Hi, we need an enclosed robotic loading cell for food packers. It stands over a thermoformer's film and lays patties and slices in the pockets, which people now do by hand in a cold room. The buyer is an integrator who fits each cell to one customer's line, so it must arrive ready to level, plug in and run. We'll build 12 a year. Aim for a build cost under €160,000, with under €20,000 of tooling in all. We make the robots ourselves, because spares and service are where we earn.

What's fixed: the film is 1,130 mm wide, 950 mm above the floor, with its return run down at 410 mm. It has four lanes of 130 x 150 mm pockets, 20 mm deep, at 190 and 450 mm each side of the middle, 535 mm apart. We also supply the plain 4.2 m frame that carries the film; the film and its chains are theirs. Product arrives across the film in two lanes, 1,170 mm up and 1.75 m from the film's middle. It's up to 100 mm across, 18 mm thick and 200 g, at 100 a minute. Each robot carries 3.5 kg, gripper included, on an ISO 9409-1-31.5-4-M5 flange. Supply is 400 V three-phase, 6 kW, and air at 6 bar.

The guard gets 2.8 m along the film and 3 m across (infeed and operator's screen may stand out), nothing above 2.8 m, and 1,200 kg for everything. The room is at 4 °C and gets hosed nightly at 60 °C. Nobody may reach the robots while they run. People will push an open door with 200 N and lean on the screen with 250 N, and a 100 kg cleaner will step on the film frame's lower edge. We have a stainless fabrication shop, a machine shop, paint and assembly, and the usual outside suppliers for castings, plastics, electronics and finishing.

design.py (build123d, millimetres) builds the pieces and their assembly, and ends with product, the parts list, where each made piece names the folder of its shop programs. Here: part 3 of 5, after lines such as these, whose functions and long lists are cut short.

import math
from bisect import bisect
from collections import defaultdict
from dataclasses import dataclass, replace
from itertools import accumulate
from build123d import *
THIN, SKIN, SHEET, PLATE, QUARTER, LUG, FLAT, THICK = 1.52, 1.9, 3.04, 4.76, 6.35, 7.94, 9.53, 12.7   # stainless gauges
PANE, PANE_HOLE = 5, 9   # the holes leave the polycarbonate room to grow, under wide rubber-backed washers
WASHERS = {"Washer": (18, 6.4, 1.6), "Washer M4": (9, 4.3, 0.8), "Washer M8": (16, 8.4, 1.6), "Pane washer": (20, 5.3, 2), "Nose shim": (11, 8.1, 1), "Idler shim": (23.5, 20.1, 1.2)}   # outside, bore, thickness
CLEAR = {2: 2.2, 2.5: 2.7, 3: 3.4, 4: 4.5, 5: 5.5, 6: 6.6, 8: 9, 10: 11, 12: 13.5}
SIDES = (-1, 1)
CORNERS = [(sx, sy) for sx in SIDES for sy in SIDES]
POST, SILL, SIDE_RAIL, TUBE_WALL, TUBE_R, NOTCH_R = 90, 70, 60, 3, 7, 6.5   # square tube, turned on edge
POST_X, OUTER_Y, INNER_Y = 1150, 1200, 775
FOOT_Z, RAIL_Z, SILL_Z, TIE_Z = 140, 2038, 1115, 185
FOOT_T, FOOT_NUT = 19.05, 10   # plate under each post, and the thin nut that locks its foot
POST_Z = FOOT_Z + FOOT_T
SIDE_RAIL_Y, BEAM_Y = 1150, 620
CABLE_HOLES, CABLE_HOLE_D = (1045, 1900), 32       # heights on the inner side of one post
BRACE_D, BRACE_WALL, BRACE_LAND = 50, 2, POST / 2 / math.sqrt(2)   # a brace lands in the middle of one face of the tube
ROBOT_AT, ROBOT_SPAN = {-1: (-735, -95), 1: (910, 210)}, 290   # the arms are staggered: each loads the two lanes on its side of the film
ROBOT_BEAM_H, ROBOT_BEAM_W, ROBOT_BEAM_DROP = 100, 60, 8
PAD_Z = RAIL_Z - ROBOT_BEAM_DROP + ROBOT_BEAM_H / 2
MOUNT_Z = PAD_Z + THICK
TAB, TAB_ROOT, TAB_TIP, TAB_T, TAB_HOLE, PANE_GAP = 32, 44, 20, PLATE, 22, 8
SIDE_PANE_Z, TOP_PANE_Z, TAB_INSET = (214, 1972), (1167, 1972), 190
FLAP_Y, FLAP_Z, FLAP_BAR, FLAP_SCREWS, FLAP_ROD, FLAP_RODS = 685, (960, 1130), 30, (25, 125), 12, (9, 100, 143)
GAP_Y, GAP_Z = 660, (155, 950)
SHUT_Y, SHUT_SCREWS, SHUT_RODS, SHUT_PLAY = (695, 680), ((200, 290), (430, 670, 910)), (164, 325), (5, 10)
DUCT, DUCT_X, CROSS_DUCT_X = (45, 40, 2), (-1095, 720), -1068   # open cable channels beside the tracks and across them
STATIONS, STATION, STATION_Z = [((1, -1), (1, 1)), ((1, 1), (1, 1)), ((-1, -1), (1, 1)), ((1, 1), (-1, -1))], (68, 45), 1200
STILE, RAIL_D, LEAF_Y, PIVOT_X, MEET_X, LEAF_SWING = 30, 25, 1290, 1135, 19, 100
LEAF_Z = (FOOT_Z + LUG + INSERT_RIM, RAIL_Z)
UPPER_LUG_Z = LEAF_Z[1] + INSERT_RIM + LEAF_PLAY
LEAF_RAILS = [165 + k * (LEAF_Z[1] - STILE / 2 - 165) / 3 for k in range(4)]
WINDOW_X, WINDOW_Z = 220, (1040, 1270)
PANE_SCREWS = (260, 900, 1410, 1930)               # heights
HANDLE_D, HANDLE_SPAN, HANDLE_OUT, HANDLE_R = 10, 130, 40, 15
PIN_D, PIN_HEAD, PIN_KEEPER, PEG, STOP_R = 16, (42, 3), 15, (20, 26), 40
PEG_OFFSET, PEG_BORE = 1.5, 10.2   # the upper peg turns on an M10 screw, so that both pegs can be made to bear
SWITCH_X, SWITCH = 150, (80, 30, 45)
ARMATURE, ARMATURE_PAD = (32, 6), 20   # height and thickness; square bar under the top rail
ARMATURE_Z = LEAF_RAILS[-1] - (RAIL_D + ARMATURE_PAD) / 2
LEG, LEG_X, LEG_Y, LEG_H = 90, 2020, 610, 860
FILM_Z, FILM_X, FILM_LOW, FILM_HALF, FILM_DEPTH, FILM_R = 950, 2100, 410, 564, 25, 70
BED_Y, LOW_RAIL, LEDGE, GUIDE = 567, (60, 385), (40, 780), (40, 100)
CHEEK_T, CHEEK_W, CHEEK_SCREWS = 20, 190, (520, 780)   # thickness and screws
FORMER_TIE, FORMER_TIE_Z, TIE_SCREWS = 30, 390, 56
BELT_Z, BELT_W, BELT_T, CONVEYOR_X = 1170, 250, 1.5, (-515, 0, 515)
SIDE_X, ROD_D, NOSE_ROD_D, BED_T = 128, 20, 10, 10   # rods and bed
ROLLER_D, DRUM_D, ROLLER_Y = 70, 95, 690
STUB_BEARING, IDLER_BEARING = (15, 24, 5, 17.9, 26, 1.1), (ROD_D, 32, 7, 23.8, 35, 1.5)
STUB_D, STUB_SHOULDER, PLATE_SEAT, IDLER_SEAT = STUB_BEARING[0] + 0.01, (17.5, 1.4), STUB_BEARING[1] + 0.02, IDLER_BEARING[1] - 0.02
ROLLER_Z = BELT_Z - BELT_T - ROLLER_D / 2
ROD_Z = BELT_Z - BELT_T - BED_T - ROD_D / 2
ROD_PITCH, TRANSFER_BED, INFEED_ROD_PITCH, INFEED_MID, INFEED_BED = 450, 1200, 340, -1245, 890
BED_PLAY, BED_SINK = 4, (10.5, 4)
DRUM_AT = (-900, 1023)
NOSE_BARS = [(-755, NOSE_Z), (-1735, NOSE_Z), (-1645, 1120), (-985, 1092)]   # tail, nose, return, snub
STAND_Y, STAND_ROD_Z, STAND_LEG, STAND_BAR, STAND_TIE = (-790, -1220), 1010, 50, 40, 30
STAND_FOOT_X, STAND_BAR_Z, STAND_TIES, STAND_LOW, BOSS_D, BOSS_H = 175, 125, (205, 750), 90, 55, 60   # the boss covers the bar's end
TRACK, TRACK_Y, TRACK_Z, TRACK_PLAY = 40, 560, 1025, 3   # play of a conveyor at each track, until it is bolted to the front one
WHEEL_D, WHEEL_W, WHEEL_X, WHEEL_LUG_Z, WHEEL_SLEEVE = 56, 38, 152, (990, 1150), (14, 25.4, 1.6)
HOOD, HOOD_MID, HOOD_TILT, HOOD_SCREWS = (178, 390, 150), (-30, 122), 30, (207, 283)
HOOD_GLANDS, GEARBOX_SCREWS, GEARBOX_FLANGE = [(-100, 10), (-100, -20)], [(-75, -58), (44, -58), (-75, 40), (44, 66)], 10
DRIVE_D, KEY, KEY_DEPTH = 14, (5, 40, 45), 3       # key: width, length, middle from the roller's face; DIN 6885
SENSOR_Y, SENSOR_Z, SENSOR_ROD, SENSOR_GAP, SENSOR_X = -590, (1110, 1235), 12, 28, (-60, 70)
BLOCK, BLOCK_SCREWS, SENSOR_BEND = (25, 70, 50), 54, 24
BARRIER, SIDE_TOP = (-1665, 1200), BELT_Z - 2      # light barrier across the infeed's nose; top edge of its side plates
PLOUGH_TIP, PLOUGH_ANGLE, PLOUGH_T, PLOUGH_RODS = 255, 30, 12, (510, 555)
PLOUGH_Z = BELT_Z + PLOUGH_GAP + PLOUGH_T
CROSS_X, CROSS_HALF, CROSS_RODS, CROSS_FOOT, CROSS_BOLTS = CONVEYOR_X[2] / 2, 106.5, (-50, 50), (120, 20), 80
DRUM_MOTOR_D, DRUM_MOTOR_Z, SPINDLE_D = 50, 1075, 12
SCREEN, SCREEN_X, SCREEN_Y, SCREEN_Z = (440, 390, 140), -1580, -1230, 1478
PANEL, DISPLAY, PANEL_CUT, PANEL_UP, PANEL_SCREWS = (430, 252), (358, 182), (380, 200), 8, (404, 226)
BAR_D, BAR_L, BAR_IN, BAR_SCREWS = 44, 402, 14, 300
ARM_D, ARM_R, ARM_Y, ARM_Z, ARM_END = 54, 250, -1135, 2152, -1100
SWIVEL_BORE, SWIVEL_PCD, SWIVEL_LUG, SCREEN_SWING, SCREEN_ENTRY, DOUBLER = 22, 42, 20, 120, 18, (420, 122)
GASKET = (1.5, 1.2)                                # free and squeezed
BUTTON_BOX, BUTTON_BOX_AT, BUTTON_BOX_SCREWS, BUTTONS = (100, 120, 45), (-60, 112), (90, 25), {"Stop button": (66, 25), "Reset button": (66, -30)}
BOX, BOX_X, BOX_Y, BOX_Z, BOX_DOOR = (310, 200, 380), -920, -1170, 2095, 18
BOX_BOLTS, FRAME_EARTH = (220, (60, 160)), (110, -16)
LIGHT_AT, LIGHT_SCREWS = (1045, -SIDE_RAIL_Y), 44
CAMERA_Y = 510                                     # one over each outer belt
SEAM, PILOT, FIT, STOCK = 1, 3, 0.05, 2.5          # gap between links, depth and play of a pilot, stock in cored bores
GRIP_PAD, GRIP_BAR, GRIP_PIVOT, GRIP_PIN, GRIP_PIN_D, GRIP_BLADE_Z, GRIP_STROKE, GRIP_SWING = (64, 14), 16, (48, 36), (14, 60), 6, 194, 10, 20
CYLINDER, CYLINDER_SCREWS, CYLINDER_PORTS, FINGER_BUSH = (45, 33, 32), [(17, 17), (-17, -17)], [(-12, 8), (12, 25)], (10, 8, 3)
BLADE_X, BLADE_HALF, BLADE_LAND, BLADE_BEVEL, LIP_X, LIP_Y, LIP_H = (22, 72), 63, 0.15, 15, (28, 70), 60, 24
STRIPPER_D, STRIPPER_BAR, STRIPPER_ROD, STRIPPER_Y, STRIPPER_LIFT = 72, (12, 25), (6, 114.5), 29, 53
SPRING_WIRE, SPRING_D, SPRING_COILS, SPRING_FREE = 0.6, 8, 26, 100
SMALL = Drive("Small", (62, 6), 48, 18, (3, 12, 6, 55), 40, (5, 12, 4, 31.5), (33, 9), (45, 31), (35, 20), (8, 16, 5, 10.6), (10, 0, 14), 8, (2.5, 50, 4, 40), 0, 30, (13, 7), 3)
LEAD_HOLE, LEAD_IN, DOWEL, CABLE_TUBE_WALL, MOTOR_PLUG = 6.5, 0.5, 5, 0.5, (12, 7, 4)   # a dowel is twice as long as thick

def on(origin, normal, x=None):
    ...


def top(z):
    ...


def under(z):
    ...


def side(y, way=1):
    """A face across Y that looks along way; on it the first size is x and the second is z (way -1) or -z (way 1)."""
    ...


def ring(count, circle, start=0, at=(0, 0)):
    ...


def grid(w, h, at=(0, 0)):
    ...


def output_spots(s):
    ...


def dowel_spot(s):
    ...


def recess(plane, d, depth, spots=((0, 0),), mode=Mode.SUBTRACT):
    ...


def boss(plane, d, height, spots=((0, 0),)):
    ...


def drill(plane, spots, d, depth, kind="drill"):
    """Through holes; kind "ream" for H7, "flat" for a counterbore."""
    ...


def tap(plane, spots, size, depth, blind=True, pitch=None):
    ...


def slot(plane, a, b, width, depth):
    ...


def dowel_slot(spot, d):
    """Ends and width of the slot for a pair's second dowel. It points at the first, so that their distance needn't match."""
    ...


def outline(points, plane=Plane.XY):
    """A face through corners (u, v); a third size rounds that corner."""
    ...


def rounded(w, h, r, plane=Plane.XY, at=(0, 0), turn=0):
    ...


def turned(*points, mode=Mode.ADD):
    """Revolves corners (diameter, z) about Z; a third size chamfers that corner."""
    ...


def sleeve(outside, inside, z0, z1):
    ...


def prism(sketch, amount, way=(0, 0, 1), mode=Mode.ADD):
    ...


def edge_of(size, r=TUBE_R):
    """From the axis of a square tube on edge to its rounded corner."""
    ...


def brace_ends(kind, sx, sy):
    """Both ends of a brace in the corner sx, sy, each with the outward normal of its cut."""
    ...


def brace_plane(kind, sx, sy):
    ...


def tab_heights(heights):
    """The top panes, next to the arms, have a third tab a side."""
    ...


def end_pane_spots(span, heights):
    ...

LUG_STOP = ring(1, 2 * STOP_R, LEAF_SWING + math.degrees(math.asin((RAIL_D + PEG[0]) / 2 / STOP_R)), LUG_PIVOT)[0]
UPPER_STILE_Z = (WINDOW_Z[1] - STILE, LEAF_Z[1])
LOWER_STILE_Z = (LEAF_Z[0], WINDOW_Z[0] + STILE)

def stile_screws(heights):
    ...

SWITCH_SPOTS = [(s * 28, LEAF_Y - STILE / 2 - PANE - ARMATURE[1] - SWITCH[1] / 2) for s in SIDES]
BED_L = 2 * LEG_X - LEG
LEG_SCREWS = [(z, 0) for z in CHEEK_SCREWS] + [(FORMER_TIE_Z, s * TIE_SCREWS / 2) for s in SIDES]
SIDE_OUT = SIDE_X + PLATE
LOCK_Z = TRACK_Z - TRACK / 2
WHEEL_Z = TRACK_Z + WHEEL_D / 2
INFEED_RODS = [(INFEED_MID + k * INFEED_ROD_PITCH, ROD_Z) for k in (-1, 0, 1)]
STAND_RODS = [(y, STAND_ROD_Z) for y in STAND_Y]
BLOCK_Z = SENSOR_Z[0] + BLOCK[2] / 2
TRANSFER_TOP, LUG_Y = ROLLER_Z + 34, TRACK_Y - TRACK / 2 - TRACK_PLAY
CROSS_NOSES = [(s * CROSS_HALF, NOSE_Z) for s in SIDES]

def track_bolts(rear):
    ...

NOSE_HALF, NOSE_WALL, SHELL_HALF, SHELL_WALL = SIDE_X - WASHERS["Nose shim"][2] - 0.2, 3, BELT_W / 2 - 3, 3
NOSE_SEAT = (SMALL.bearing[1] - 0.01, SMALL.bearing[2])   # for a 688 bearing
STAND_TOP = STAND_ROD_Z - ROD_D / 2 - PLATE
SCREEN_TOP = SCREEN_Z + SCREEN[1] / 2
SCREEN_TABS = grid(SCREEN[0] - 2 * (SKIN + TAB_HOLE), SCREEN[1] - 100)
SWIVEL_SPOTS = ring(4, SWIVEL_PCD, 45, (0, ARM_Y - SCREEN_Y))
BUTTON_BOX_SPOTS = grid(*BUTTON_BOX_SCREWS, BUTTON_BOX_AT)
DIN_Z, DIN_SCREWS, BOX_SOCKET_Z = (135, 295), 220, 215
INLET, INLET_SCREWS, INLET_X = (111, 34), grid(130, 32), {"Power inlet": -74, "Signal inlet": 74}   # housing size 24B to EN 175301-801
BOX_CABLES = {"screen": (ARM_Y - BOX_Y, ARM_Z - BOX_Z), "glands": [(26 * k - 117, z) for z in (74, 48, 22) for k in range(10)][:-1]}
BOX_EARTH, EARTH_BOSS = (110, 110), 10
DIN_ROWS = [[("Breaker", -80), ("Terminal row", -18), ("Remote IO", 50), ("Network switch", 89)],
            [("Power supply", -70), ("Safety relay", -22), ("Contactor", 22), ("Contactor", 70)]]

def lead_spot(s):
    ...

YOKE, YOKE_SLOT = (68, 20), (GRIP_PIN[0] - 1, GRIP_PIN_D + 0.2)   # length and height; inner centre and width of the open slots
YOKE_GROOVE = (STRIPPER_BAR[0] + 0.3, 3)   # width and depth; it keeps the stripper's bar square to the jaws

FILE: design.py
YOKE_Z = (GRIP_PIN[1] - YOKE[1] / 2, GRIP_PIN[1] + YOKE[1] / 2)
FINGER_Y, SLEEVE_L, GRIP_SEAT, CYLINDER_SINK = GRIP_BAR / 2 + 0.2, 8.5, 7, 4.5
PIN_L = round(2 * (FINGER_Y + SHEET), 1)
SPRING_L = STRIPPER_ROD[1] - STRIPPER_BAR[1]
# A blade's edge passes under its pivot half way through the stroke, so it skims the belt just where it meets the product's rim
BLADE_LOW = GRIP_PIVOT[1] + math.hypot(GRIP_PIVOT[0] - BLADE_X[0], GRIP_BLADE_Z - GRIP_PIVOT[1])


def make_gripper_body():
    d, t = GRIP_PAD
    x, z = GRIP_PIVOT
    with BuildPart() as body:
        boss(top(0), d, t)
        extrude(rounded(2 * x + 16, GRIP_BAR, 3), t)
        for s in SIDES:
            extrude(rounded(16, GRIP_BAR, 3, top(t), (s * x, 0)), z + 8 - t)
        fillet([e for e in body.edges().filter_by(Axis.Z) if abs(math.hypot(e.center().X, e.center().Y) - d / 2) < 0.01 and abs(e.center().Y) > 1], 6.5)
        boss(under(0), 20 - FIT, 2.5)   # pilot for ISO 9409-1-31.5-4-M5
        drill(top(t), output_spots(SMALL), 9.5, t - GRIP_SEAT, "flat")
        drill(top(GRIP_SEAT), output_spots(SMALL), CLEAR[5], GRIP_SEAT)
        slot(top(0), *dowel_slot(dowel_spot(SMALL), DOWEL), -DOWEL - 1)   # the pilot centres the gripper, and the dowel only clocks it
        tap(top(t), CYLINDER_SCREWS, 4, t, False)
        for s in SIDES:
            tap(side(s * GRIP_BAR / 2, s), [(s * x, -s * z)], 5, GRIP_BAR, False)
    return body.part


def make_cylinder():
    w, h, bore = CYLINDER
    with BuildPart() as barrel:
        extrude(rounded(w, w, 5), h)
        boss(side(-w / 2, -1), 8, 8, CYLINDER_PORTS)
        recess(side(-w / 2 - 8, -1), 4, 7, CYLINDER_PORTS)
        recess(top(h), CLEAR[4], h, CYLINDER_SCREWS)
        recess(top(h), 7.5, CYLINDER_SINK, CYLINDER_SCREWS)
        recess(top(h), 12.1, 4)
        recess(top(h - 4), bore, 6 + GRIP_STROKE)
    return barrel.part


def make_piston():
    (_, h, bore), end = CYLINDER, YOKE_Z[0] - GRIP_PAD[1]
    face = h - 4 - GRIP_STROKE
    with BuildPart() as piston:
        turned((0, face - 6), (bore - 0.1, face - 6), (bore - 0.1, face), (12, face), (12, end), (5, end), (5, end - 12), (0, end - 12))
    return piston.part


def make_yoke():
    """Its height lies along y. Each end runs between the two fingers of a jaw, so it can't turn."""
    with BuildPart() as yoke:
        extrude(rounded(YOKE[0], YOKE[1] + YOKE_GROOVE[1], 0, at=(0, YOKE_GROOVE[1] / 2)), GRIP_BAR / 2, both=True)
        extrude(rounded(*YOKE_GROOVE, 0, at=(0, (YOKE[1] + YOKE_GROOVE[1]) / 2)), GRIP_BAR / 2, both=True, mode=Mode.SUBTRACT)
        for s in SIDES:
            slot(top(GRIP_BAR / 2), (s * YOKE_SLOT[0], 0), (s * YOKE[0] / 2, 0), YOKE_SLOT[1], GRIP_BAR)
        drill(side(YOKE[1] / 2), [(0, 0)], CLEAR[5], YOKE[1])
    return yoke.part


def make_stripper_bar():
    w, h = STRIPPER_BAR
    with BuildPart() as bar:
        extrude(rounded(2 * STRIPPER_Y + 14, w, 0), h)
        drill(top(h), [(0, 0)], CLEAR[5], h)
        drill(top(h), ring(2, 2 * STRIPPER_Y), STRIPPER_ROD[0] + 0.1, h)
    return bar.part


def make_stripper():
    """It lies on the product with 3 N, and follows it down into the pocket as the jaws open; a key reaches the yoke's screw through it."""
    with BuildPart() as pad:
        boss(top(0), STRIPPER_D, THIN)
        recess(top(THIN), 12, THIN)
    return pad.part


def make_stripper_rod():
    with BuildPart() as rod:
        boss(Plane.YZ, *STRIPPER_ROD)
        tap(on((0, 0, 0), (-1, 0, 0)), [(0, 0)], 4, 9)
    return rod.part


def make_stripper_spring():
    with BuildPart() as spring:
        sleeve(SPRING_D, SPRING_D - 2 * SPRING_WIRE, 0, SPRING_L)
    return spring.part


def make_finger():
    (x, z), (px, pz), foot = GRIP_PIVOT, GRIP_PIN, GRIP_BLADE_Z - THIN
    with BuildPart() as finger:
        prism(outline([(x - 10, z - 10, 8), (x + 12, z - 10, 10), (x + 22, pz + 30, 30), (x + 22, foot), (x + 10, foot), (x + 8, pz + 50, 30), (x - 4, pz + 12, 10),
                       (px - 7, pz + 7, 6), (px - 7, pz - 7, 6), (x - 14, pz - 10, 6)]), SHEET)
        drill(top(SHEET), [GRIP_PIVOT], FINGER_BUSH[0], SHEET, "ream")
        drill(top(SHEET), [GRIP_PIN], GRIP_PIN_D, SHEET, "ream")
    return finger.part


def make_finger_sleeve():
    d, length = FINGER_BUSH[1] - 2 * FIT, SHEET + 0.4
    with BuildPart() as journal:
        turned((5.1, 0), (d, 0), (d, length), (13, length), (13, SLEEVE_L, 0.3), (5.1, SLEEVE_L))
    return journal.part


def make_finger_bush():
    d, bore, length = FINGER_BUSH
    with BuildPart() as bush:
        sleeve(d + 0.08, bore, 0, length)
    return bush.part


def make_blade():
    """z = 0 faces the belt; the bevel slips under the product."""
    with BuildPart() as blade:
        prism(outline([(BLADE_X[0], -BLADE_HALF, 8), (BLADE_X[1], -BLADE_HALF, 4), (BLADE_X[1], BLADE_HALF, 4), (BLADE_X[0], BLADE_HALF, 8)]), THIN)
        split(bisect_by=on((BLADE_X[0], 0, BLADE_LAND), Vector(UP).rotate(Axis.Y, -BLADE_BEVEL)), keep=Keep.BOTTOM)
    return blade.part


def make_blade_lip():
    """Keeps the product from sliding off a blade's end."""
    with BuildPart() as lip:
        prism(outline([(LIP_X[0], 0), (LIP_X[1], 0), (LIP_X[1], -LIP_H, 6), (LIP_X[0], -LIP_H, 6)]), THIN)
    return lip.part


# ================================================================ standard parts
HEADS = {"ISO4762": {2: (3.8, 2, 1.5), 2.5: (4.5, 2.5, 2), 3: (5.5, 3, 2.5), 4: (7, 4, 3), 5: (8.5, 5, 4), 6: (10, 6, 5), 8: (13, 8, 6), 10: (16, 10, 8), 12: (18, 12, 10)},
         "ISO7380": {4: (7.6, 2.2, 2.5), 5: (9.5, 2.75, 3), 6: (10.5, 3.3, 4), 8: (14, 4.4, 5)}, "ISO10642": {3: (6.72, 1.86, 2), 4: (8.96, 2.48, 2.5), 5: (11.2, 3.1, 3)},
         "ISO4017": {5: (8, 3.5, 0), 6: (10, 4, 0), 8: (13, 5.3, 0), 12: (18, 7.5, 0)}, "ISO4026": {5: (5, 0, 2.5)}}
SCREWS = {"Cap screw": "ISO4762", "Button screw": "ISO7380", "Countersunk screw": "ISO10642", "Bolt": "ISO4017", "Set screw": "ISO4026"}


def make_screw(standard, d, length):
    head, h, key = HEADS[standard][d]
    shank, crown = [(0, -length), (d, -length, 0.1 * d)], h if standard in ("ISO4762", "ISO7380") else 0
    with BuildPart() as screw:
        turned(*shank, *{"ISO4762": [(d, 0), (head, 0), (head, h, 0.1 * d), (0, h)], "ISO10642": [(d, -h), (head, 0), (0, 0)],
                         "ISO7380": [(d, 0), (head, 0), (head, 0.2 * h), (0.8 * head, 0.65 * h), (0.48 * head, h), (0, h)]}.get(standard, [(d, 0), (0, 0)]))
        with BuildSketch(top(crown)):
            RegularPolygon((key or head) / 2, 6, major_radius=False)
        extrude(amount=-0.5 * d if key else h, mode=Mode.SUBTRACT if key else Mode.ADD)
    return screw.part


def make_nut(d, across, h):
    with BuildPart() as nut:
        with BuildSketch():
            RegularPolygon(across / 2, 6, major_radius=False)
            Circle(d / 2, mode=Mode.SUBTRACT)
        extrude(amount=h)
    return nut.part


def make_washer(d, bore, t):
    with BuildPart() as washer:
        sleeve(d, bore, 0, t)
    return washer.part


def make_dowel(d, length):
    with BuildPart() as dowel:
        turned((0, 0), (d, 0, 0.1 * d), (d, length, 0.1 * d), (0, length))
    return dowel.part


# ================================================================ where each copy stands, and when it goes in
PLACES, BODIES = defaultdict(list), defaultdict(list, frame=[])

JOINS, JOINTS, STOPS, LOOPS, COUPLES, DRIVES, TOOLS, SPRINGS, CABLES, GROUPS = ([] for _ in range(10))
UP, DOWN = (0, 0, 1), (0, 0, -1)


def point(frame, p=(0, 0, 0)):
    return [round(v, 3) for v in (frame * Pos(*p)).position]


def heading(frame, way=UP):
    return tuple(round(v, 6) for v in (frame * Pos(*way)).position - frame.position)


def at(origin, normal=UP, x=None):
    return on(origin, normal, x).location


class Bench:
    """Pieces that are put together in one place; sizes given to it count from its frame. Screws go in with food-grade threadlocker, but for those through polycarbonate."""

    def __init__(self, name, frame=Location(), body="frame"):
        self.name, self.frame, self.body, self.steps = name, frame, body, []

    def step(self, names, way, travel, **more):
        if isinstance(way, list):
            more["path"] = [heading(self.frame, move) for move in way]
        elif way:
            more.update({"from": heading(self.frame, Vector(way).normalized()), "travel": travel})
        self.steps.append({"put": names, **more})

    def copy(self, piece, place, body=None):
        PLACES[piece].append(self.frame * place)
        BODIES[body or self.body].append(name := f"{piece}-{len(PLACES[piece])}")
        return name

    def put(self, piece, place=Location(), way=None, travel=100, body=None, weld=(), **more):
        self.step([name := self.copy(piece, place, body)], way, travel, **more)
        for other in weld:
            join("weld", name, other)   # TIG, all round
        return name

    def unit(self, parts, way, travel):
        self.step(names := [self.copy(*part) for part in parts], way, travel)
        return names

    def screws(self, piece, plane, spots, frame=Location(), body=None, then=(), washer=None):
        """then: the further moves of screws that can't come straight in."""
        travel, way = float(piece.rpartition("x")[2]) + 2, heading(frame * plane.location)
        moves = [tuple(travel * v for v in way), *then] if then else way
        if washer:
            self.unit([(washer, frame * plane.location * Pos(*p), body) for p in spots], moves, travel)
            plane = plane.offset(WASHERS[washer][2])
        return self.unit([(piece, frame * plane.location * Pos(*p), body) for p in spots], moves, travel)

    def rivet_nuts(self, size, tube, plane, spots):
        for nut in self.unit([(f"Rivet nut M{size}", plane.location * Pos(*p)) for p in spots], heading(self.frame * plane.location), 20):
            join("crimp", nut, tube)

    def take(self, other, way=None, travel=100):
        GROUPS.append({"group": other.name, "steps": other.steps})
        self.step(["@" + other.name], way, travel)


def join(kind, a, b):
    JOINS.append([a, b, kind])


def hinge(name, parent, child, frame, **more):
    JOINTS.append({"name": name, "type": "hinge", "on": parent, "moves": child, "at": point(frame), "axis": heading(frame), **more})


def cable(d, stations, finish="grey rubber"):
    """Stations: body, frame, point and direction in that frame."""
    CABLES.append({"d": d, "finish": finish, "through": [[body, point(frame, p), heading(frame, Vector(way).normalized())] for body, frame, p, way in stations]})


def laid(d, *corners, finish="grey rubber", body="frame", then=()):
    """A fixed cable through corners, each rounded by five diameters, or less where its legs are short; then: its further stations, on another body."""
    p = [Vector(c) for c in corners]
    stations = [(p[0], p[1] - p[0])]
    for k, (a, b, c) in enumerate(zip(p, p[1:], p[2:]), 1):
        r = min(5 * d, (b - a).length * (0.9 if k == 1 else 0.48), (c - b).length * (0.9 if k == len(p) - 2 else 0.48))
        stations += [(b + (a - b).normalized() * r, b - a), (b + (c - b).normalized() * r, c - b)]
    cable(d, [(body, Location(), tuple(place), way) for place, way in stations + [(p[-1], p[-1] - p[-2])]] + list(then), finish)


def fit_foot(b, x, y):
    foot = Bench(f"foot {len(PLACES['Cone foot']) + 1}", Pos(x, y, 0))
    foot.put("Cone foot")
    foot.put("Lock nut M20", Pos(0, 0, FOOT_Z - FOOT_NUT), UP)
    b.take(foot, DOWN)


def weld_portal():
    b, post, inner, beam, rail, side_rail, sill = Bench("portal"), {}, {}, {}, {}, {}, {}
    beam[-1] = b.put("Roof beam", at((-POST_X, -BEAM_Y, RAIL_Z), (0, 1, 0), (1, 0, 0)))
    cross = [b.put("Robot beam", at((x, -BEAM_Y, RAIL_Z - ROBOT_BEAM_DROP), (1, 0, 0), (0, 1, 0)), (0, 1, 0), weld=[beam[-1]]) for x, _ in ROBOT_PADS]
    beam[1] = b.put("Roof beam", at((-POST_X, BEAM_Y, RAIL_Z), (0, 1, 0), (1, 0, 0)), (0, 1, 0), weld=cross)
    for spot, under_pad in zip(ROBOT_PADS, cross):
        pad = b.put("Robot pad", Pos(*spot, PAD_Z), UP, weld=[under_pad])
        join("press", b.put("Dowel 8x20", Pos(*spot, MOUNT_Z - 10), UP, 20), pad)
    rail[-1] = b.put("End rail", at((-POST_X, -OUTER_Y, RAIL_Z), (1, 0, 0), (0, 1, 0)), (-1, 0, 0), weld=beam.values())
    for sy in SIDES:
        side_rail[sy] = b.put("Side rail", at((-POST_X, sy * SIDE_RAIL_Y, RAIL_Z), (0, 1, 0), (1, 0, 0)), (1, 0, 0), weld=[rail[-1]])
    rail[1] = b.put("End rail", at((POST_X, -OUTER_Y, RAIL_Z), (1, 0, 0), (0, 1, 0)), (1, 0, 0), weld=[*beam.values(), *side_rail.values()])
    for sx in SIDES:
        inner[sx, -1] = b.put("Cable post" if sx < 0 else "Inner post", at((sx * POST_X, -INNER_Y, POST_Z), (0, 1, 0), UP), DOWN, weld=[rail[sx]])
        sill[sx] = b.put("Sill", at((sx * POST_X, -INNER_Y, SILL_Z), UP, (0, 1, 0)), (0, 1, 0), weld=[inner[sx, -1]])
        inner[sx, 1] = b.put("Inner post", at((sx * POST_X, INNER_Y, POST_Z), (0, 1, 0), UP), DOWN, 2000, weld=[rail[sx], sill[sx]])
    for sx, sy in CORNERS:
        post[sx, sy] = b.put("Corner post", at((sx * POST_X, sy * OUTER_Y, POST_Z), (-sy, 0, 0), UP), DOWN, weld=[rail[sx]])
        hand = "left" if sx == sy else "right"
        for kind, ends in (("End", [inner[sx, sy], rail[sx]]), ("Skew", [post[sx, sy], beam[sy]]), ("Long", [inner[sx, sy], beam[sy]]), ("Tie", [inner[sx, sy], post[sx, sy]])):
            _, first, _, second = brace_ends(kind, sx, sy)
            if kind == "Tie":
                b.put("Tie", at((sx * (POST_X + BRACE_LAND), sy * (INNER_Y + BRACE_LAND), TIE_Z), (sx, 0, 0), (0, sy, 0)), (sx, 0, 0), weld=ends)
            else:
                b.put(f"{kind} brace {hand}", brace_plane(kind, sx, sy).location, tuple(-first - second), weld=ends)
        plates = [b.put("Foot plate", Pos(sx * POST_X, sy * y, FOOT_Z), DOWN, weld=[p[sx, sy]]) for p, y in ((inner, INNER_Y), (post, OUTER_Y))]
        for z, way, other in ((FOOT_Z, UP, plates[1]), (UPPER_LUG_Z, DOWN, post[sx, sy])):
            lug = b.put("Pivot lug" if way == UP else "Upper lug", at((sx * POST_X, sy * OUTER_Y, z + LUG * (sx == sy)), (0, 0, -sx * sy), (-sx, 0, 0)), (0, sy, 0), weld=[other])
            spot = (sx * (POST_X - LUG_STOP[0]), sy * (OUTER_Y + LUG_STOP[1]), z + LUG * (way == UP))
            if way == UP:
                PEGS[sx, sy].append(b.put("Stop peg", at(spot, (1, 0, 0), way), way, 20, weld=[lug]))
            else:   # turned on its screw until both pegs bear
                plane = on(spot, way, (0, -sy, 0))
                b.put("Eccentric peg", plane.location, way, 30)
                b.screws("Cap screw M10x35", plane.offset(PEG[1]), [(PEG_OFFSET, 0)])
        b.put("Gap strip", at((sx * POST_X + sy * PLATE / 2, sy * (INNER_Y - edge_of(POST)), GAP_Z[0]), (-sy, 0, 0), (0, -sy, 0)), (0, -sy, 0), weld=[inner[sx, sy]])
        b.put("Switch plate", Pos(sx * SWITCH_X, 0, RAIL_Z - PLATE / 2) * Rot(0, 0, 90 - 90 * sy), (0, sy, 0), weld=[side_rail[sy]])
        for holder, y, way, heights in ((post, OUTER_Y, -1, SIDE_PANE_Z), (inner, INNER_Y, 1, SIDE_PANE_Z), (inner, INNER_Y, -1, TOP_PANE_Z)):
            for z in tab_heights(heights):
                b.put("Pane tab", at((sx * POST_X - TAB_T / 2, sy * (y + way * edge_of(POST)), z), (1, 0, 0), (0, sy * way, 0)), (0, sy * way, 0), 40, weld=[holder[sx, sy]])
    tracks = []
    for sy in SIDES:
        hangers = [b.put("Track hanger", at((sx * POST_X - LUG / 2, sy * TRACK_Y, 0), (1, 0, 0), (0, 1, 0)), DOWN, weld=[sill[sx]]) for sx in SIDES]
        track = b.put("Front track" if sy < 0 else "Rear track", at((0, sy * TRACK_Y, LOCK_Z), (0, -sy, 0), (1, 0, 0)), DOWN, weld=hangers)
        b.rivet_nuts(6, track, side(sy * (TRACK_Y - TRACK / 2), -sy), [(x, sy * LOCK_Z) for x in track_bolts(sy > 0)])
        b.put("Side duct", Pos(DUCT_X[0], sy * DUCT_Y, TRACK_Z - TRACK), (0, sy, 0), 50, weld=[track])
        tracks.append(track)
    b.put("Cross duct", at((CROSS_DUCT_X, -TRACK_Y - TRACK / 2, TRACK_Z), UP, (0, 1, 0)), [(0, 0, 20), (-CROSS_DUCT_X, 0, 0), (0, -2000, 0)], weld=tracks)
    for corner, way in STATIONS:
        b.put("Light plate", station_frame(corner, way) * Pos(0, 0, -PLATE), (*way, 0), 30, weld=[post[corner]])
    for sx in SIDES:
        x = sx * (POST_X + edge_of(SILL))
        bars = [b.put("Flap bar", at((x, sy * FLAP_Y, FLAP_Z[0]), (sx, 0, 0), (0, sx, 0)), (sx, 0, 0), weld=[sill[sx]]) for sy in SIDES]
        for z in FLAP_RODS:
            b.put("Flap rod", at((x + sx * THICK / 2, FLAP_BAR / 2 - FLAP_Y, FLAP_Z[0] + z), UP, (0, 1, 0)), (sx, 0, 0), weld=bars)
    for s in SIDES:
        b.put("Box saddle", at((BOX_X + s * BOX_BOLTS[0] / 2 - FLAT / 2, BOX_Y, BOX_Z), (1, 0, 0), (0, 1, 0)), UP, weld=[side_rail[-1]])
    b.put("Light plate", Pos(*LIGHT_AT, LIGHT_Z - PLATE), UP, weld=[side_rail[-1]])
    for x in CONVEYOR_X[::2]:
        b.put("Camera plate", Pos(x, CAMERA_Y, CAMERA_Z), UP, weld=[beam[1]])
    cheek = b.put("Arm cheek", at((0, ARM_Y + ARM_D / 2 + LUG, 0), (0, -1, 0), (1, 0, 0)), UP, weld=[rail[-1]])
    flange = b.put("Arm flange", at((ARM_END, ARM_Y, ARM_Z), (1, 0, 0), (0, 1, 0)), (0, -1, 0), weld=[cheek])
    arm = b.put("Screen arm", at((0, ARM_Y, 0), (0, -1, 0), (1, 0, 0)), (0, -1, 0), weld=[flange, cheek])
    join("snap", b.put("Arm grommet", at((ARM_END + LUG, ARM_Y, ARM_Z), (1, 0, 0)), (1, 0, 0), 15), flange)
    spigot, collar = b.unit([("Swivel spigot", SWIVEL_FRAME), ("Swivel collar", SWIVEL_FRAME, "screen")], DOWN, 40)
    join("weld", spigot, arm)
    hinge("screen", "frame", "screen", SWIVEL_FRAME, range=[-SCREEN_SWING, SCREEN_SWING], holds_by=[spigot, collar])
    STOPS.extend({"joint": "screen", "at": s * SCREEN_SWING, "between": [collar, spigot]} for s in SIDES)
    for z in CABLE_HOLES:
        plane = on((-POST_X, -INNER_Y, z), (1, 1, 0)).offset(POST / 2)
        join("snap", b.put("Post grommet", plane.location, tuple(plane.z_dir), 15), inner[-1, -1])
    for sx, sy in CORNERS:
        for y in (INNER_Y, OUTER_Y):
            fit_foot(b, sx * POST_X, sy * y)
    return b


def station_frame(corner, way):
    """On the face of its pad; y points up."""
    return on((corner[0] * POST_X, corner[1] * OUTER_Y, STATION_Z), (*way, 0), (-way[1], way[0], 0)).offset(POST / 2 + PLATE).location


ROBOT_PADS = [(x + s * ROBOT_SPAN / 2, y) for x, y in ROBOT_AT.values() for s in SIDES]
DUCT_Y, SWIVEL_FRAME = TRACK_Y + (TRACK + DUCT[0]) / 2, Pos(SCREEN_X, ARM_Y, SCREEN_TOP)
SCREEN_FRAME = at((SCREEN_X, SCREEN_Y, SCREEN_Z), (0, 1, 0), (-1, 0, 0))
LIGHT_Z, CAMERA_Z = RAIL_Z + edge_of(SIDE_RAIL) + PLATE, RAIL_Z + edge_of(POST)
PEGS = defaultdict(list)


def fit_panes(cell):
    for sx in SIDES:
        for piece, y, span, heights, out in [("Side pane", sy * (OUTER_Y + INNER_Y) / 2, OUTER_Y - INNER_Y, SIDE_PANE_Z, sx) for sy in SIDES] + [("Top pane", 0, 2 * INNER_Y, TOP_PANE_Z, -sx)]:
            plane = on((sx * POST_X + out * TAB_T / 2, y, sum(heights) / 2), (out, 0, 0), (0, 1, 0))
            spots = end_pane_spots(span, heights)
            if piece == "Side pane":
                cell.put(piece, plane.location, (out, 0, 0), 70)
                cell.screws("Button screw M5x12", plane.offset(PANE), spots, then=[(out * 80, 0, 0), (0, y, 0)], washer="Pane washer")
                continue
            edge, swing = span / 2 - edge_of(POST) - PANE_GAP, Vector(0, -1600, 0).rotate(Axis.Z, sx * 75)   # it comes in edgeways between the braces
            cell.put(piece, plane.location, [(0, edge, 0), tuple(swing)], turn={"at": point(plane.location, (-edge, 0)), "axis": UP, "angle": sx * 75})
            for sy, row in zip(SIDES, (spots[:3], spots[3:])):
                cell.screws("Button screw M5x12", plane.offset(PANE), row, then=[(0, -sy * 300, 0), (out * 120, 0, 0), (0, 0, 900)], washer="Pane washer")
        plane = on((sx * (POST_X + edge_of(SILL) + THICK), 0, FLAP_Z[0]), (sx, 0, 0), (0, sx, 0))
        cell.put("Flap pane", plane.location, (sx, 0, 0))
        cell.screws("Button screw M5x16", plane.offset(PANE), [(s * FLAP_Y, z) for s in SIDES for z in FLAP_SCREWS], washer="Pane washer")


def hang_leaf(cell, sx, sy):
    name = f"{'front' if sy < 0 else 'rear'} {'left' if sx < 0 else 'right'} leaf"
    b, inward, y = Bench(name, body=name), (0, -sy, 0), sy * LEAF_Y
    face = y - sy * STILE / 2
    stile = b.put("Stile", at((sx * PIVOT_X, y, 0), inward, UP))
    rails = [b.put("Leaf rail", at((sx * (MEET_X + STILE / 2), y, z), UP, (sx, 0, 0)), (-sx, 0, 0), weld=[stile]) for z in LEAF_RAILS]
    if sy < 0:
        halves = [b.put(piece, at((sx * MEET_X, y, 0), inward, UP), (-sx, 0, 0), weld=ends) for piece, ends in (("Lower stile", rails[:2]), ("Upper stile", rails[2:]))]
        low, high = WINDOW_Z[0] + STILE / 2, WINDOW_Z[1] - STILE / 2
        bars = [b.put("Window bar", at((sx * (MEET_X + STILE / 2), y, z), (0, -sx * s, 0), (sx, 0, 0)), (0, sy, 0), weld=[half]) for z, s, half in zip((low, high), SIDES, halves)]
        holder, x = b.put("Window upright", at((sx * (WINDOW_X - STILE / 2), y, low), (0, sx, 0), UP), (sx, 0, 0), weld=bars), WINDOW_X - STILE / 2
        meeting = zip(halves, (LOWER_STILE_Z, UPPER_STILE_Z))
    else:
        holder, x = b.put("Stile", at((sx * MEET_X, y, 0), inward, UP), (-sx, 0, 0), weld=rails), MEET_X
        meeting = [(holder, LEAF_Z)]
    b.put("Handle", at((sx * x, y + sy * STILE / 2, (sum(WINDOW_Z) - HANDLE_SPAN) / 2 - 10), (-sy, 0, 0), UP), (0, sy, 0), weld=[holder])
    lock = on((sx * SWITCH_X, face, ARMATURE_Z), inward, (1, 0, 0))
    b.put("Armature pad", lock.offset(-ARMATURE_PAD / 2).location, DOWN, 30, weld=rails[-1:])
    for x, (tube, heights) in [(PIVOT_X, (stile, LEAF_Z))] + [(MEET_X, half) for half in meeting]:
        b.rivet_nuts(5, tube, side(face, -sy), [(sx * x, sy * z) for z in stile_screws(heights)])
        if x == MEET_X:   # the hinge stiles are shut by their inserts
            for z, way in zip(heights, (DOWN, UP)):
                b.put("Stile cap", at((sx * x, y, z), way, (1, 0, 0)), way, 30, weld=[tube])
    for z, way in zip(LEAF_Z, (UP, DOWN)):
        join("press", b.put("Stile insert", at((sx * PIVOT_X, y, z), way, (1, 0, 0)), (0, 0, -way[2]), 40), stile)
    b.put("Front pane" if sy < 0 else "Rear pane", at((0, face - sy * PANE * (sx != sy), 0), (0, -sx, 0), (sx, 0, 0)), inward)
    b.screws("Button screw M5x16", side(face - sy * PANE, -sy), [(sx * x, sy * z) for x in (MEET_X, PIVOT_X) for z in PANE_SCREWS], washer="Pane washer")
    armature = b.put("Armature", lock.offset(PANE).location, inward, 20)
    b.screws("Countersunk screw M5x20", lock.offset(PANE + ARMATURE[1]), [(x, 0) for x, _ in SWITCH_SPOTS])
    plane = on((sx * SWITCH_X, 0, RAIL_Z - PLATE / 2), UP, (sy, 0, 0))
    switch = cell.put("Door switch", plane.location * Pos(0, SWITCH_SPOTS[0][1]), DOWN, 60)
    cell.screws("Button screw M5x12", plane.offset(PLATE), SWITCH_SPOTS)
    cell.take(b, (0, sy, 0), 700)
    for z, way in zip((FOOT_Z, UPPER_LUG_Z + LUG), (UP, DOWN)):
        cell.put("Pivot pin", pin := at((sx * PIVOT_X, y, z), way, inward), (0, 0, -way[2]), 35)
        cell.screws("Button screw M5x10", under(-PIN_HEAD[1]), [(PIN_KEEPER, 0)], pin)
    hinge(name, "frame", name, at((sx * PIVOT_X, y, LEAF_Z[0]), (0, 0, -sx * sy)), range=[0, LEAF_SWING])
    STOPS.extend([{"joint": name, "at": 0, "between": [armature, switch]}, {"joint": name, "at": LEAF_SWING, "between": [rails[0], PEGS[sx, sy][0]]}])


def weld_former_side(sy):
    b, face = Bench("near former side" if sy < 0 else "far former side"), sy * (LEG_Y - LEG / 2)
    legs = [b.put("Former leg", at((-LEG_X, sy * LEG_Y, 0), (0, -sy, 0), UP))]
    rails = [b.put(piece, Pos(-BED_L / 2, sy * (BED_Y + edge_of(size)), z), (1, 0, 0), weld=legs) for piece, (size, z) in (("Former rail", LOW_RAIL), ("Former ledge", LEDGE))]
    across = (sy * (BED_Y + GUIDE[0] / 2), FILM_Z + 2 - GUIDE[1] / 2)
    first = b.put("Guide cap", Pos(-BED_L / 2, *across), UP, weld=legs)
    guide = b.put("Chain guide", Pos(PLATE - BED_L / 2, *across), UP, weld=[first])
    last = b.put("Guide cap", Pos(BED_L / 2 - PLATE, *across), UP, weld=[guide])
    legs.append(b.put("Former leg", at((LEG_X, sy * LEG_Y, 0), (0, -sy, 0), UP), (1, 0, 0), weld=rails + [last]))
    rails.append(guide)
    for sx, leg in zip(SIDES, legs):
        b.put("Former cap", Pos(sx * LEG_X, sy * LEG_Y, LEG_H), UP, weld=[leg])
        b.put("Former cap", Pos(sx * LEG_X, sy * LEG_Y, 0), DOWN, weld=[leg])
        b.put("Former side", at((0, sy * BED_Y - sy * SKIN * (sx != sy), 0), (0, -sx, 0), (sx, 0, 0)), (0, -sy, 0), weld=rails)
        b.rivet_nuts(6, leg, on((sx * LEG_X, face, 0), (0, -sy, 0), UP), LEG_SCREWS)
        b.put("Web cheek", at((sx * LEG_X, face - sy * CHEEK_T * (sx != sy), 0), (0, -sx, 0), (sx, 0, 0)), (0, -sy, 0))
        b.screws("Button screw M6x35", side(face - sy * CHEEK_T, -sy), [(sx * LEG_X, sy * z) for z in CHEEK_SCREWS], washer="Washer")
    return b


def build_thermoformer():
    b, face = Bench("thermoformer"), LEG_Y - LEG / 2 - PLATE
    b.take(weld_former_side(1))
    b.put("Film web", way=(0, -1, 0))
    b.take(weld_former_side(-1), (0, -1, 0))
    for sx in SIDES:
        t = Bench(f"former tie {sx + 2}", Pos(sx * LEG_X, 0, FORMER_TIE_Z))
        tie = t.put("Former tie", at((0, -face, 0), UP, (0, 1, 0)))
        for sy in SIDES:
            t.put("Tie flange", side(sy * face, sy).location, (0, sy, 0), weld=[tie])
        b.take(t, (sx, 0, 0), 150)
        for sy in SIDES:
            b.screws("Bolt M6x16", side(sy * face, -sy), ring(2, TIE_SCREWS), t.frame)
    return b


def shut_passage(cell):
    """Once the film frame stands; the wide holes allow for its place."""
    face = POST_X + PLATE / 2
    for sx in SIDES:
        b, plane = Bench(f"passage panel {sx + 2}"), on((sx * face, 0, 0), (sx, 0, 0), (0, sx, 0))
        panel = b.put("Passage panel", plane.location)
        for z in SHUT_RODS:   # they stiffen the sheet
            b.put("Flap rod", at((sx * (face + SKIN + FLAP_ROD / 2), FLAP_BAR / 2 - FLAP_Y, z), UP, (0, 1, 0)), (sx, 0, 0), weld=[panel])
        cell.take(b, (sx, 0, 0))
        cell.screws("Button screw M5x10", plane.offset(SKIN), [(s * SHUT_Y[1], z) for s in SIDES for z in SHUT_SCREWS[0]], washer="Pane washer")
        for sy in SIDES:
            cell.put("Passage strip", at((sx * (face + SKIN * (sx != sy)), 0, 0), (sy, 0, 0), (0, sy, 0)), (sx, 0, 0))
            cell.screws("Button screw M5x10", plane.offset(SKIN), [(sx * sy * SHUT_Y[1], z) for z in SHUT_SCREWS[1]], washer="Pane washer")


def build_roller(b, name, centre, d, driven=0):
    """A welded roller along x; driven: the side of its long stub. An idler has none, and runs on a rod. Each end has a ball bearing."""
    r, kind = Bench(name + " weldment", b.frame * centre, name), "Roller" if d == ROLLER_D else "Drum"
    shell, ends = r.put(kind + " shell", ALONG_X), []
    for s in SIDES:
        piece = f"{kind} drive end" if s == driven else f"{kind} end" if driven else "Idler end"
        place = at((s * BELT_W / 2, 0, 0), (s, 0, 0), (0, s, 0))
        ends.append((s, place, r.put(piece, place, (s, 0, 0), 30, weld=[shell])))
    if not driven:
        r.put("Idler rod", ALONG_X, (1, 0, 0), 2 * SIDE_X + 10, "frame")
    for s, place, end in ends:
        bearing, seat = ("Stub bearing", top(STUB_SHOULDER[1])) if driven else ("Idler bearing", under(IDLER_BEARING[5]))
        rings = zip(("inner", "outer"), (name, "frame") if driven else ("frame", name))
        inner, outer = r.unit([(f"{bearing} {which}", place * seat.location, body) for which, body in rings], (s, 0, 0), 80)
        join("press", inner if driven else outer, end)
        if s == driven:
            join("press", r.put("Key", place * side(DRIVE_D / 2 - KEY_DEPTH).location * Pos(0, -KEY[2]), UP, 20), end)
        if not driven:
            r.put("Idler shim", place * Pos(0, 0, IDLER_BEARING[5] + 0.1), (s, 0, 0), 5, "frame")
    hinge(name, "frame", name, r.frame * ALONG_X)
    return r, shell


ALONG_X = at((0, 0, 0), (1, 0, 0))


def weld_hood_back(b, plate, s, y, z, tilt):
    """On the outside of the side plate at s; returns the hood's frame."""
    frame = at((s * SIDE_OUT, y, z), (s, 0, 0), (0, s, 0)) * Rot(0, 0, tilt)
    back = b.put("Hood back" if tilt else "Infeed hood back", frame, (s, 0, 0), weld=[plate])
    for sx in SIDES:
        for v in HOOD_SCREWS:
            b.put("Pane tab", frame * at((HOOD_MID[0] + sx * (HOOD[0] / 2 - THIN), v, QUARTER), (-sx, 0, 0), UP), (s, 0, 0), 40, weld=[back])
    b.unit([("Gland", frame * Pos(*spot) * under(0).location) for spot in HOOD_GLANDS], (-s, 0, 0), 20)
    return frame


def fit_gearmotor(b, name, frame, tilt):
    """It slides on to the keyed stub of the finished conveyor, and comes off the same way."""
    seat, out = frame * Pos(0, 0, QUARTER), heading(frame)
    motor = b.unit([("Gearmotor", seat), ("Gearmotor output", seat * Rot(0, 0, -tilt), name)], out, 160)
    b.screws("Cap screw M6x16", top(GEARBOX_FLANGE), GEARBOX_SCREWS, seat)
    b.put("Hood", seat * under(HOOD[2]).location * Pos(HOOD_MID[0], -HOOD_MID[1]) * Rot(0, 0, 180), out, 160)
    for s in SIDES:
        b.screws("Button screw M5x8", on((HOOD_MID[0] + s * HOOD[0] / 2, 0, TAB_HOLE), (s, 0, 0), (0, 1, 0)), [(v, 0) for v in HOOD_SCREWS], seat)
    DRIVES.append({"joint": name, "by": motor, "rated": 14, "peak": 25, "speed": 720})
    HOODS.append(b.frame * frame)


def side_frame(s):
    """u along the belt and v up, on the side plate at s."""
    return at((-SIDE_OUT if s < 0 else SIDE_X, 0, 0), (1, 0, 0), (0, 1, 0))


def bed_screws(b, rods):
    """The outer two are only snug, so that the bed slides under their heads."""
    first, middle, last = [(0, y) for y, _ in rods]
    b.screws("Countersunk screw M5x20", top(BELT_Z - BELT_T), [middle])
    b.screws("Button screw M5x16", top(BELT_Z - BELT_T - BED_SINK[1]), [first, last])


def rod_screws(b, s, centres, piece="Bolt M8x16", washer=None):
    b.screws(piece, on((s * SIDE_OUT, 0, 0), (s, 0, 0), (0, 1, 0)), [(y, s * z) for y, z in centres], washer=washer)


def nose_screws(b, s, centres):
    rod_screws(b, s, centres, "Cap screw M4x12", "Washer M4")


def fit_noses(b, name, s, centres):
    """Rollers on the side plate at s, each on its rod and two ball bearings; returns the joints and copies of the rollers."""
    rollers = {}
    for k, (y, z) in enumerate(centres, 1):
        r = Bench(joint := f"{name} roller {k}", b.frame * Pos(0, y, z) * ALONG_X, joint)
        rollers[joint] = r.put("Nose roller")
        r.put("Nose rod", way=UP, travel=2 * SIDE_X + 10, body="frame")
        for end, way in ((top(NOSE_HALF), UP), (under(-NOSE_HALF), DOWN)):
            seat = end.offset(-NOSE_SEAT[1]).location
            join("press", r.unit([("Nose bearing inner", seat, "frame"), ("Nose bearing outer", seat)], way, 15)[1], rollers[joint])
            r.put("Nose shim", end.offset(0.1).location, way, 5, "frame")
        b.take(r, (-s, 0, 0), 2 * SIDE_X + 10)
        hinge(joint, "frame", joint, r.frame)
    nose_screws(b, s, centres)
    return rollers


def fit_belt(b, piece, s, drive, drum, rollers, snub=None):
    """It is slid on slack from the side s. Once that side plate is on, one roller is pulled along its slots to 3% stretch (120 N), set square and clamped."""
    belt = b.put(piece, at((0, 0, 0), (1, 0, 0), (0, 1, 0)), (s, 0, 0), BELT_W + 30)
    for joint, roller in rollers.items():
        COUPLES.append({"follows": joint, "drive": drive, "between": [roller, drum], "belt": belt, **({"crossed": True} if joint == snub else {})})


def build_transfer(name, frame, ploughed):
    b, other = Bench(name, frame), Bench(name + " idle side", frame)
    (idler, drive), rods = [(s * ROLLER_Y, ROLLER_Z) for s in SIDES], [(k * ROD_PITCH, ROD_Z) for k in (-1, 0, 1)]
    for s, bench, piece in ((-1, b, "Transfer drive side"), (1, other, "Transfer idle side")):
        plate = bench.put(piece, side_frame(s))
        if bench is b:
            hood = weld_hood_back(b, plate, s, *drive, -HOOD_TILT)
        for sy in SIDES:
            bench.put("Wheel lug", at((0, sy * (LUG_Y - LUG * (s != sy)), 0), (0, -s, 0), (s, 0, 0)), (s, 0, 0), weld=[plate])
        for sy in SIDES:
            plane = on((s * WHEEL_X, sy * LUG_Y, WHEEL_Z), (0, sy, 0))
            for part in ("Wheel", "Wheel sleeve"):   # the wheels roll only when the conveyor is unbolted for washing, so they have no joint
                bench.put(part, plane.location, (0, sy, 0), 50)
            bench.screws("Cap screw M8x35", plane.offset(sum(WHEEL_SLEEVE[1:])), [(0, 0)])
        if ploughed:
            bench.put("Plough ear", side_frame(s), UP, 30, weld=[plate])
    for y, z in rods:
        b.put("Bed rod", Pos(0, y, z), (1, 0, 0))
    rod_screws(b, -1, rods)
    b.put("Transfer bed", Pos(0, 0, ROD_Z + ROD_D / 2) * Rot(0, 0, 90), UP)
    bed_screws(b, rods)
    shells = []
    for (y, z), role, driven in ((idler, " idler", 0), (drive, " drive", -1)):
        roller, shell = build_roller(b, name + role, Pos(0, y, z), ROLLER_D, driven)
        b.take(roller, (1, 0, 0), 340)
        shells.append(shell)
    rod_screws(b, -1, [idler], washer="Washer M8")
    fit_belt(b, "Transfer belt", 1, name + " drive", shells[1], {name + " idler": shells[0]})
    b.take(other, (1, 0, 0))
    rod_screws(b, 1, rods)
    rod_screws(b, 1, [idler], washer="Washer M8")
    fit_gearmotor(b, name + " drive", hood, -HOOD_TILT)
    if ploughed:
        plough, hangers = Bench("plough", frame), [(y, PLOUGH_Z + ROD_D / 2) for y in PLOUGH_RODS]
        plough.put("Plough", at((0, 0, PLOUGH_Z), DOWN, (-1, 0, 0)))
        plough.unit([("Bed rod", Pos(0, y, z) * Rot(180, 0, 0)) for y, z in hangers], UP, 30)
        plough.screws("Countersunk screw M5x20", under(PLOUGH_Z - PLOUGH_T), [(0, -y) for y in PLOUGH_RODS])
        b.take(plough, UP)
        for s in SIDES:
            rod_screws(b, s, hangers, washer="Washer M8")
    plane = on((-SIDE_OUT, SENSOR_Y, BLOCK_Z), (-1, 0, 0), (0, -1, 0))
    b.put("Sensor block", plane.location, (-1, 0, 0), 50)
    b.screws("Cap screw M5x30", plane.offset(BLOCK[0]), [(s * BLOCK_SCREWS / 2, 0) for s in SIDES])
    gantry = Bench(name + " photocells", frame)
    arms = [gantry.put("Sensor rod", at((0, SENSOR_Y + s * SENSOR_GAP / 2, 0), (0, -1, 0), (1, 0, 0)), (0, s, 0)) for s in SIDES]
    for x in SENSOR_X:
        gantry.put("Sensor clip", Pos(x, SENSOR_Y, SENSOR_Z[1] + SENSOR_ROD / 2), UP, weld=arms)
    for x in SENSOR_X:
        gantry.put("Photocell", Pos(x, SENSOR_Y, SENSOR_Z[1] + SENSOR_ROD / 2 + SHEET), UP, 40)
    b.take(gantry, UP)
    b.screws("Set screw M5x6", plane.offset((BLOCK[0] + SENSOR_ROD) / 2 + 6), [(s * SENSOR_GAP / 2, 0) for s in SIDES])
    BELTS.append(frame)
    return b


HOODS, BELTS = [], []


def build_cross(name, frame):
    """It stands out from the rear track, so that its belt comes off at the front."""
    b, rods, drive = Bench(name, frame), [(u, ROD_Z) for u in CROSS_RODS], name + " drive"
    plate = b.put("Cross rear side", side_frame(1))
    b.put("Cross foot", at((SIDE_OUT + CROSS_FOOT[1] / 2, 0, LOCK_Z), (1, 0, 0), (0, 1, 0)), (1, 0, 0), 30, weld=[plate])
    for y, z in rods:
        b.put("Bed rod", Pos(0, y, z), (-1, 0, 0))
    rod_screws(b, 1, rods)
    b.put("Cross bed", Pos(0, 0, ROD_Z + ROD_D / 2) * Rot(0, 0, 90), UP)
    b.screws("Countersunk screw M5x20", top(BELT_Z - BELT_T), [(0, y) for y in CROSS_RODS])
    rollers, axis = fit_noses(b, name, 1, CROSS_NOSES), at((0, 0, DRUM_MOTOR_Z), (1, 0, 0))
    motor = b.unit([("Drum motor spindle", axis), ("Drum motor shell", axis, drive)], (-1, 0, 0), 300)
    b.put("Lock nut M12", at((SIDE_OUT, 0, DRUM_MOTOR_Z), (1, 0, 0)), (1, 0, 0), 15)
    hinge(drive, "frame", drive, frame * axis)
    DRIVES.append({"joint": drive, "by": motor, "rated": 2, "peak": 4, "speed": 900})
    fit_belt(b, "Cross belt", -1, drive, motor[1], rollers)
    b.put("Cross front side", side_frame(-1), (-1, 0, 0), 30)
    rod_screws(b, -1, rods)
    nose_screws(b, -1, CROSS_NOSES)
    b.put("Lock nut M12", at((-SIDE_OUT, 0, DRUM_MOTOR_Z), (-1, 0, 0)), (-1, 0, 0), 15)
    return b


def build_infeed():
    b, driven, idle, legs = Bench("infeed"), Bench("infeed drive side"), Bench("infeed idle side"), []
    legs.append(b.put("Stand leg", at((0, STAND_Y[0], STAND_LOW), (1, 0, 0), UP)))
    ties = [b.put("Stand tie", at((0, STAND_Y[1], z), UP, (0, 1, 0)), (0, -1, 0), weld=legs) for z in STAND_TIES]
    legs.append(b.put("Stand leg", at((0, STAND_Y[1], STAND_LOW), (1, 0, 0), UP), (0, -1, 0), weld=ties))
    for y, leg in zip(STAND_Y, legs):
        cap = b.put("Stand cap", Pos(0, y, STAND_TOP), UP, weld=[leg])
        b.put("Stand cap", Pos(0, y, STAND_LOW - PLATE), DOWN, 50, weld=[leg])
        b.put("Cross rod", Pos(0, y, STAND_ROD_Z), UP, weld=[cap])
        for s in SIDES:
            bar = b.put("Stand bar", at((0, y, STAND_BAR_Z), UP, (s, 0, 0)), (s, 0, 0), weld=[leg])
            b.put("Stand boss", at((s * STAND_FOOT_X, y, STAND_BAR_Z - BOSS_H / 2), (1, 0, 0), UP), UP, weld=[bar])
    feet = [(s * STAND_FOOT_X, y) for s in SIDES for y in STAND_Y]
    b.unit([("Disc foot", Pos(*p)) for p in feet], DOWN, 120)   # anchored to the floor through their holes; the anchors belong to the site
    b.unit([("Nut M16", Pos(*p, STAND_BAR_Z + BOSS_H / 2)) for p in feet], UP, 60)
    for s, bench, piece in ((1, driven, "Infeed drive side"), (-1, idle, "Infeed idle side")):
        plate = bench.put(piece, side_frame(s))
        bench.put("Barrier tab", side_frame(s), UP, weld=[plate])
        if bench is driven:
            hood = weld_hood_back(driven, plate, s, *DRUM_AT, 0)
    b.take(driven, (1, 0, 0))
    for y, z in INFEED_RODS:
        b.put("Bed rod", Pos(0, y, z), (-1, 0, 0))
    rod_screws(b, 1, INFEED_RODS + STAND_RODS)
    rollers = fit_noses(b, "infeed", 1, NOSE_BARS)
    b.put("Infeed bed", Pos(0, INFEED_MID, ROD_Z + ROD_D / 2) * Rot(0, 0, 90), UP)
    bed_screws(b, INFEED_RODS)
    drum, shell = build_roller(b, "infeed drive", Pos(0, *DRUM_AT), DRUM_D, 1)
    b.take(drum, (-1, 0, 0), 340)
    fit_belt(b, "Infeed belt", -1, "infeed drive", shell, rollers, snub=list(rollers)[-1])
    b.take(idle, (-1, 0, 0))
    rod_screws(b, -1, INFEED_RODS + STAND_RODS)
    nose_screws(b, -1, NOSE_BARS)
    fit_gearmotor(b, "infeed drive", hood, 0)
    for piece, x in (("Reflector", -SIDE_X), ("Photocell", SIDE_OUT)):
        b.put(piece, at((x, *BARRIER), (1, 0, 0)), (1, 0, 0), 40)
    return b

def fit_controls(cell):
    w, h, depth = SCREEN
    shell, b = Bench("screen housing", SCREEN_FRAME, "screen"), Bench("screen", SCREEN_FRAME, "screen")
    housing, ceiling = shell.put("Screen housing"), on((0, h / 2 - SKIN, 0), (0, -1, 0), (1, 0, 0))
    shell.put("Screen doubler", ceiling.location, UP, depth, weld=[housing])
    for x, y in SCREEN_TABS:
        way = math.copysign(1, x)
        shell.put("Pane tab", at((x + way * TAB_HOLE, y, depth - TAB_T), UP, (-way, 0, 0)), UP, 40, weld=[housing])
    join("snap", shell.put("Screen grommet", ceiling.offset(QUARTER).location * Pos(0, ARM_Y - SCREEN_Y), [(0, -15, 0), (0, 0, depth)]), housing)
    cell.take(shell, DOWN)
    b.steps = cell.steps
    b.screws("Cap screw M5x20", ceiling.offset(QUARTER), SWIVEL_SPOTS, then=[(0, -20, 0), (0, 0, 120)])
    for s in SIDES:
        b.put("Side bar", at((s * (w + BAR_D) / 2, 0, BAR_IN), (-s, 0, 0), (0, 1, 0)), DOWN)
        b.screws("Button screw M6x16", on((s * (w / 2 - SKIN), 0, BAR_IN), (-s, 0, 0), (0, 1, 0)), [(v * BAR_SCREWS / 2, 0) for v in SIDES])
    join("glue", *b.unit([(piece, Pos(0, PANEL_UP, 0)) for piece in ("Panel PC", "Display glass")], DOWN, 100))
    b.screws("Button screw M4x8", top(SKIN), grid(*PANEL_SCREWS, (0, PANEL_UP)))
    button_box = b.put("Button box", BUTTON_BOX_FRAME, (-1, 0, 0), 20)
    b.screws("Button screw M5x10", Plane.YZ.offset(SKIN - w / 2), BUTTON_BOX_SPOTS, then=[(40, 0, 0), (0, 0, 120)])
    join("snap", b.put("Button grommet", at((SKIN - w / 2, *BUTTON_BOX_AT), (1, 0, 0)), [(40, 0, 0), (0, 0, 120)]), button_box)
    b.unit([(piece, BUTTON_BOX_FRAME * Pos(*spot)) for piece, spot in BUTTONS.items()], DOWN, 140)
    b.put("Screen gasket", Pos(0, 0, depth + GASKET[1] - GASKET[0]), UP, 30)
    b.put("Screen back", Pos(0, 0, depth + GASKET[1]), UP, 30)
    b.screws("Button screw M5x8", top(depth + GASKET[1] + SKIN), SCREEN_TABS)
    b = Bench("roof box", BOX_FRAME)
    b.steps = cell.steps
    box, door = b.unit([("Roof box", Location()), ("Roof box door", Location())], UP, 100)   # the door is drawn locked, without a joint for its hinges
    b.unit([("Gland", at((x, BOX[1], z), (0, 1, 0))) for x, z in BOX_CABLES["glands"]], (0, 1, 0), 30)
    for piece, x in INLET_X.items():
        b.put(piece, (wall := side(BOX[1]).location * Pos(x, -BOX_SOCKET_Z)), (0, 1, 0), 30)
        b.screws("Cap screw M4x10", top(4), INLET_SCREWS, wall)
    shut = len(b.steps)
    b.unit([("Gland nut", at((x, BOX[1] - 1.5, z), (0, -1, 0))) for x, z in BOX_CABLES["glands"]], [(0, -20, 0), (0, 0, 30), (0, -250, 0)], 0)
    b.screws("Bolt M5x10", top(1.5), [(s * BOX_BOLTS[0] / 2, y) for s in SIDES for y in BOX_BOLTS[1]], then=[(0, 0, 30), (0, -250, 0)])
    join("snap", b.put("Box grommet", at((1.5 - BOX[0] / 2, *BOX_CABLES["screen"]), (1, 0, 0)), [(15, 0, 0), (60, 0, 0), (0, -250, 0)]), box)
    b.put("Earth stud", Pos(*BOX_EARTH, 1.5 + EARTH_BOSS), [(0, 0, 20), (0, -250, 0)])
    for z, modules in zip(DIN_Z, DIN_ROWS):
        plane = on((0, BOX[1] - 13.5, z), (0, -1, 0), (1, 0, 0))
        rail = b.put("DIN rail", plane.location, (0, -1, 0), 250)
        b.screws("Button screw M5x10", plane.offset(1), [(s * DIN_SCREWS / 2, 0) for s in SIDES], then=[(0, -250, 0)])
        for piece, x in modules:
            join("snap", b.put(piece, plane.location * Pos(x, 0), (0, -1, 0), 250), rail)
    for step in b.steps[shut:]:   # with the door open
        step["aside"] = {door: [BOX[0], 0, 0]}
    cell.unit([(piece, Pos(*LIGHT_AT, LIGHT_Z)) for piece in ("Light stem", "Light body", "Light lens")], UP, 50)
    cell.screws("Button screw M5x10", top(LIGHT_Z + 5), [(LIGHT_AT[0], LIGHT_AT[1] + s * LIGHT_SCREWS / 2) for s in SIDES], then=[(-100, 0, 0)])
    for x in CONVEYOR_X[::2]:
        cell.put("Camera", Pos(x, CAMERA_Y, CAMERA_Z), [(0, 0, -150), (-x, 0, 0), (0, 1500, 0)])
        cell.screws("Button screw M5x12", top(CAMERA_Z + PLATE), ring(2, 44, at=(x, CAMERA_Y)))
    cell.put("Earth stud", at((BOX_X + (BOX_BOLTS[0] + FLAT) / 2, BOX_Y + FRAME_EARTH[0], BOX_Z + FRAME_EARTH[1]), (1, 0, 0), DOWN), (1, 0, 0), 20)
    for corner, way in STATIONS:
        cell.put("Stop station", frame := station_frame(corner, way), heading(frame), 60)
        cell.screws("Cap screw M5x10", top(5.5), ring(2, LIGHT_SCREWS, 90), frame, then=[tuple(60 * v for v in heading(frame))])
        cell.put("Stop button", frame * Pos(0, 0, STATION[1]), heading(frame), 40)


BOX_FRAME = Pos(BOX_X, BOX_Y, BOX_Z)
BUTTON_BOX_FRAME = at((-SCREEN[0] / 2, BUTTON_BOX_AT[0], BUTTON_BOX_AT[1] - BUTTON_BOX[2] / 2), DOWN, (-1, 0, 0))


def screw_name(size, length, kind="Cap screw"):
    return f"{kind} M{size}x{length}"


def build_motor(name, s, frame, fixed):
    """Can, stator, shaft and brake of one joint; returns the bench, and the copies of stator, rotor and shaft."""
    b, r, size, rotor = Bench(name + " motor", frame, fixed), Bench(name + " shaft", frame, name + " rotor"), s.name, name + " rotor"
    shaft = r.put(f"{size} motor shaft")
    join("glue", magnets := r.put(f"{size} rotor", way=DOWN, travel=-s.back), shaft)
    for z, way in ((-s.wall, UP), (-s.can[1] - s.bearing[2], DOWN)):
        inner, outer = r.unit([(f"{size} bearing inner", Pos(0, 0, z)), (f"{size} bearing outer", Pos(0, 0, z), fixed)], way, 45)
        join("press", inner, shaft)
    can = b.put(f"{size} motor can")
    b.put(f"{size} wave spring", Pos(0, 0, s.bearing[2] - s.wall), DOWN, s.can[1] + 5)
    join("glue", stator := b.put(f"{size} stator", way=DOWN, travel=s.can[1]), can)
    b.take(r, DOWN, s.can[1] + 25)
    join("glue", shield := b.put(f"{size} end shield", way=DOWN, travel=45), outer)   # the fixed bearing; the front one floats against its spring
    join("press", b.put(f"{size} grommet", Pos(*lead_spot(s)), DOWN, 15), shield)
    brake, _ = b.unit([(f"{size} brake", Location()), (f"{size} brake disc", Location(), rotor)], DOWN, 35)
    join("press", b.put("Motor plug", Pos(*lead_spot(s), s.back), DOWN, 10), brake)
    hinge(rotor, fixed, rotor, frame)
    return b, [stator, magnets], shaft
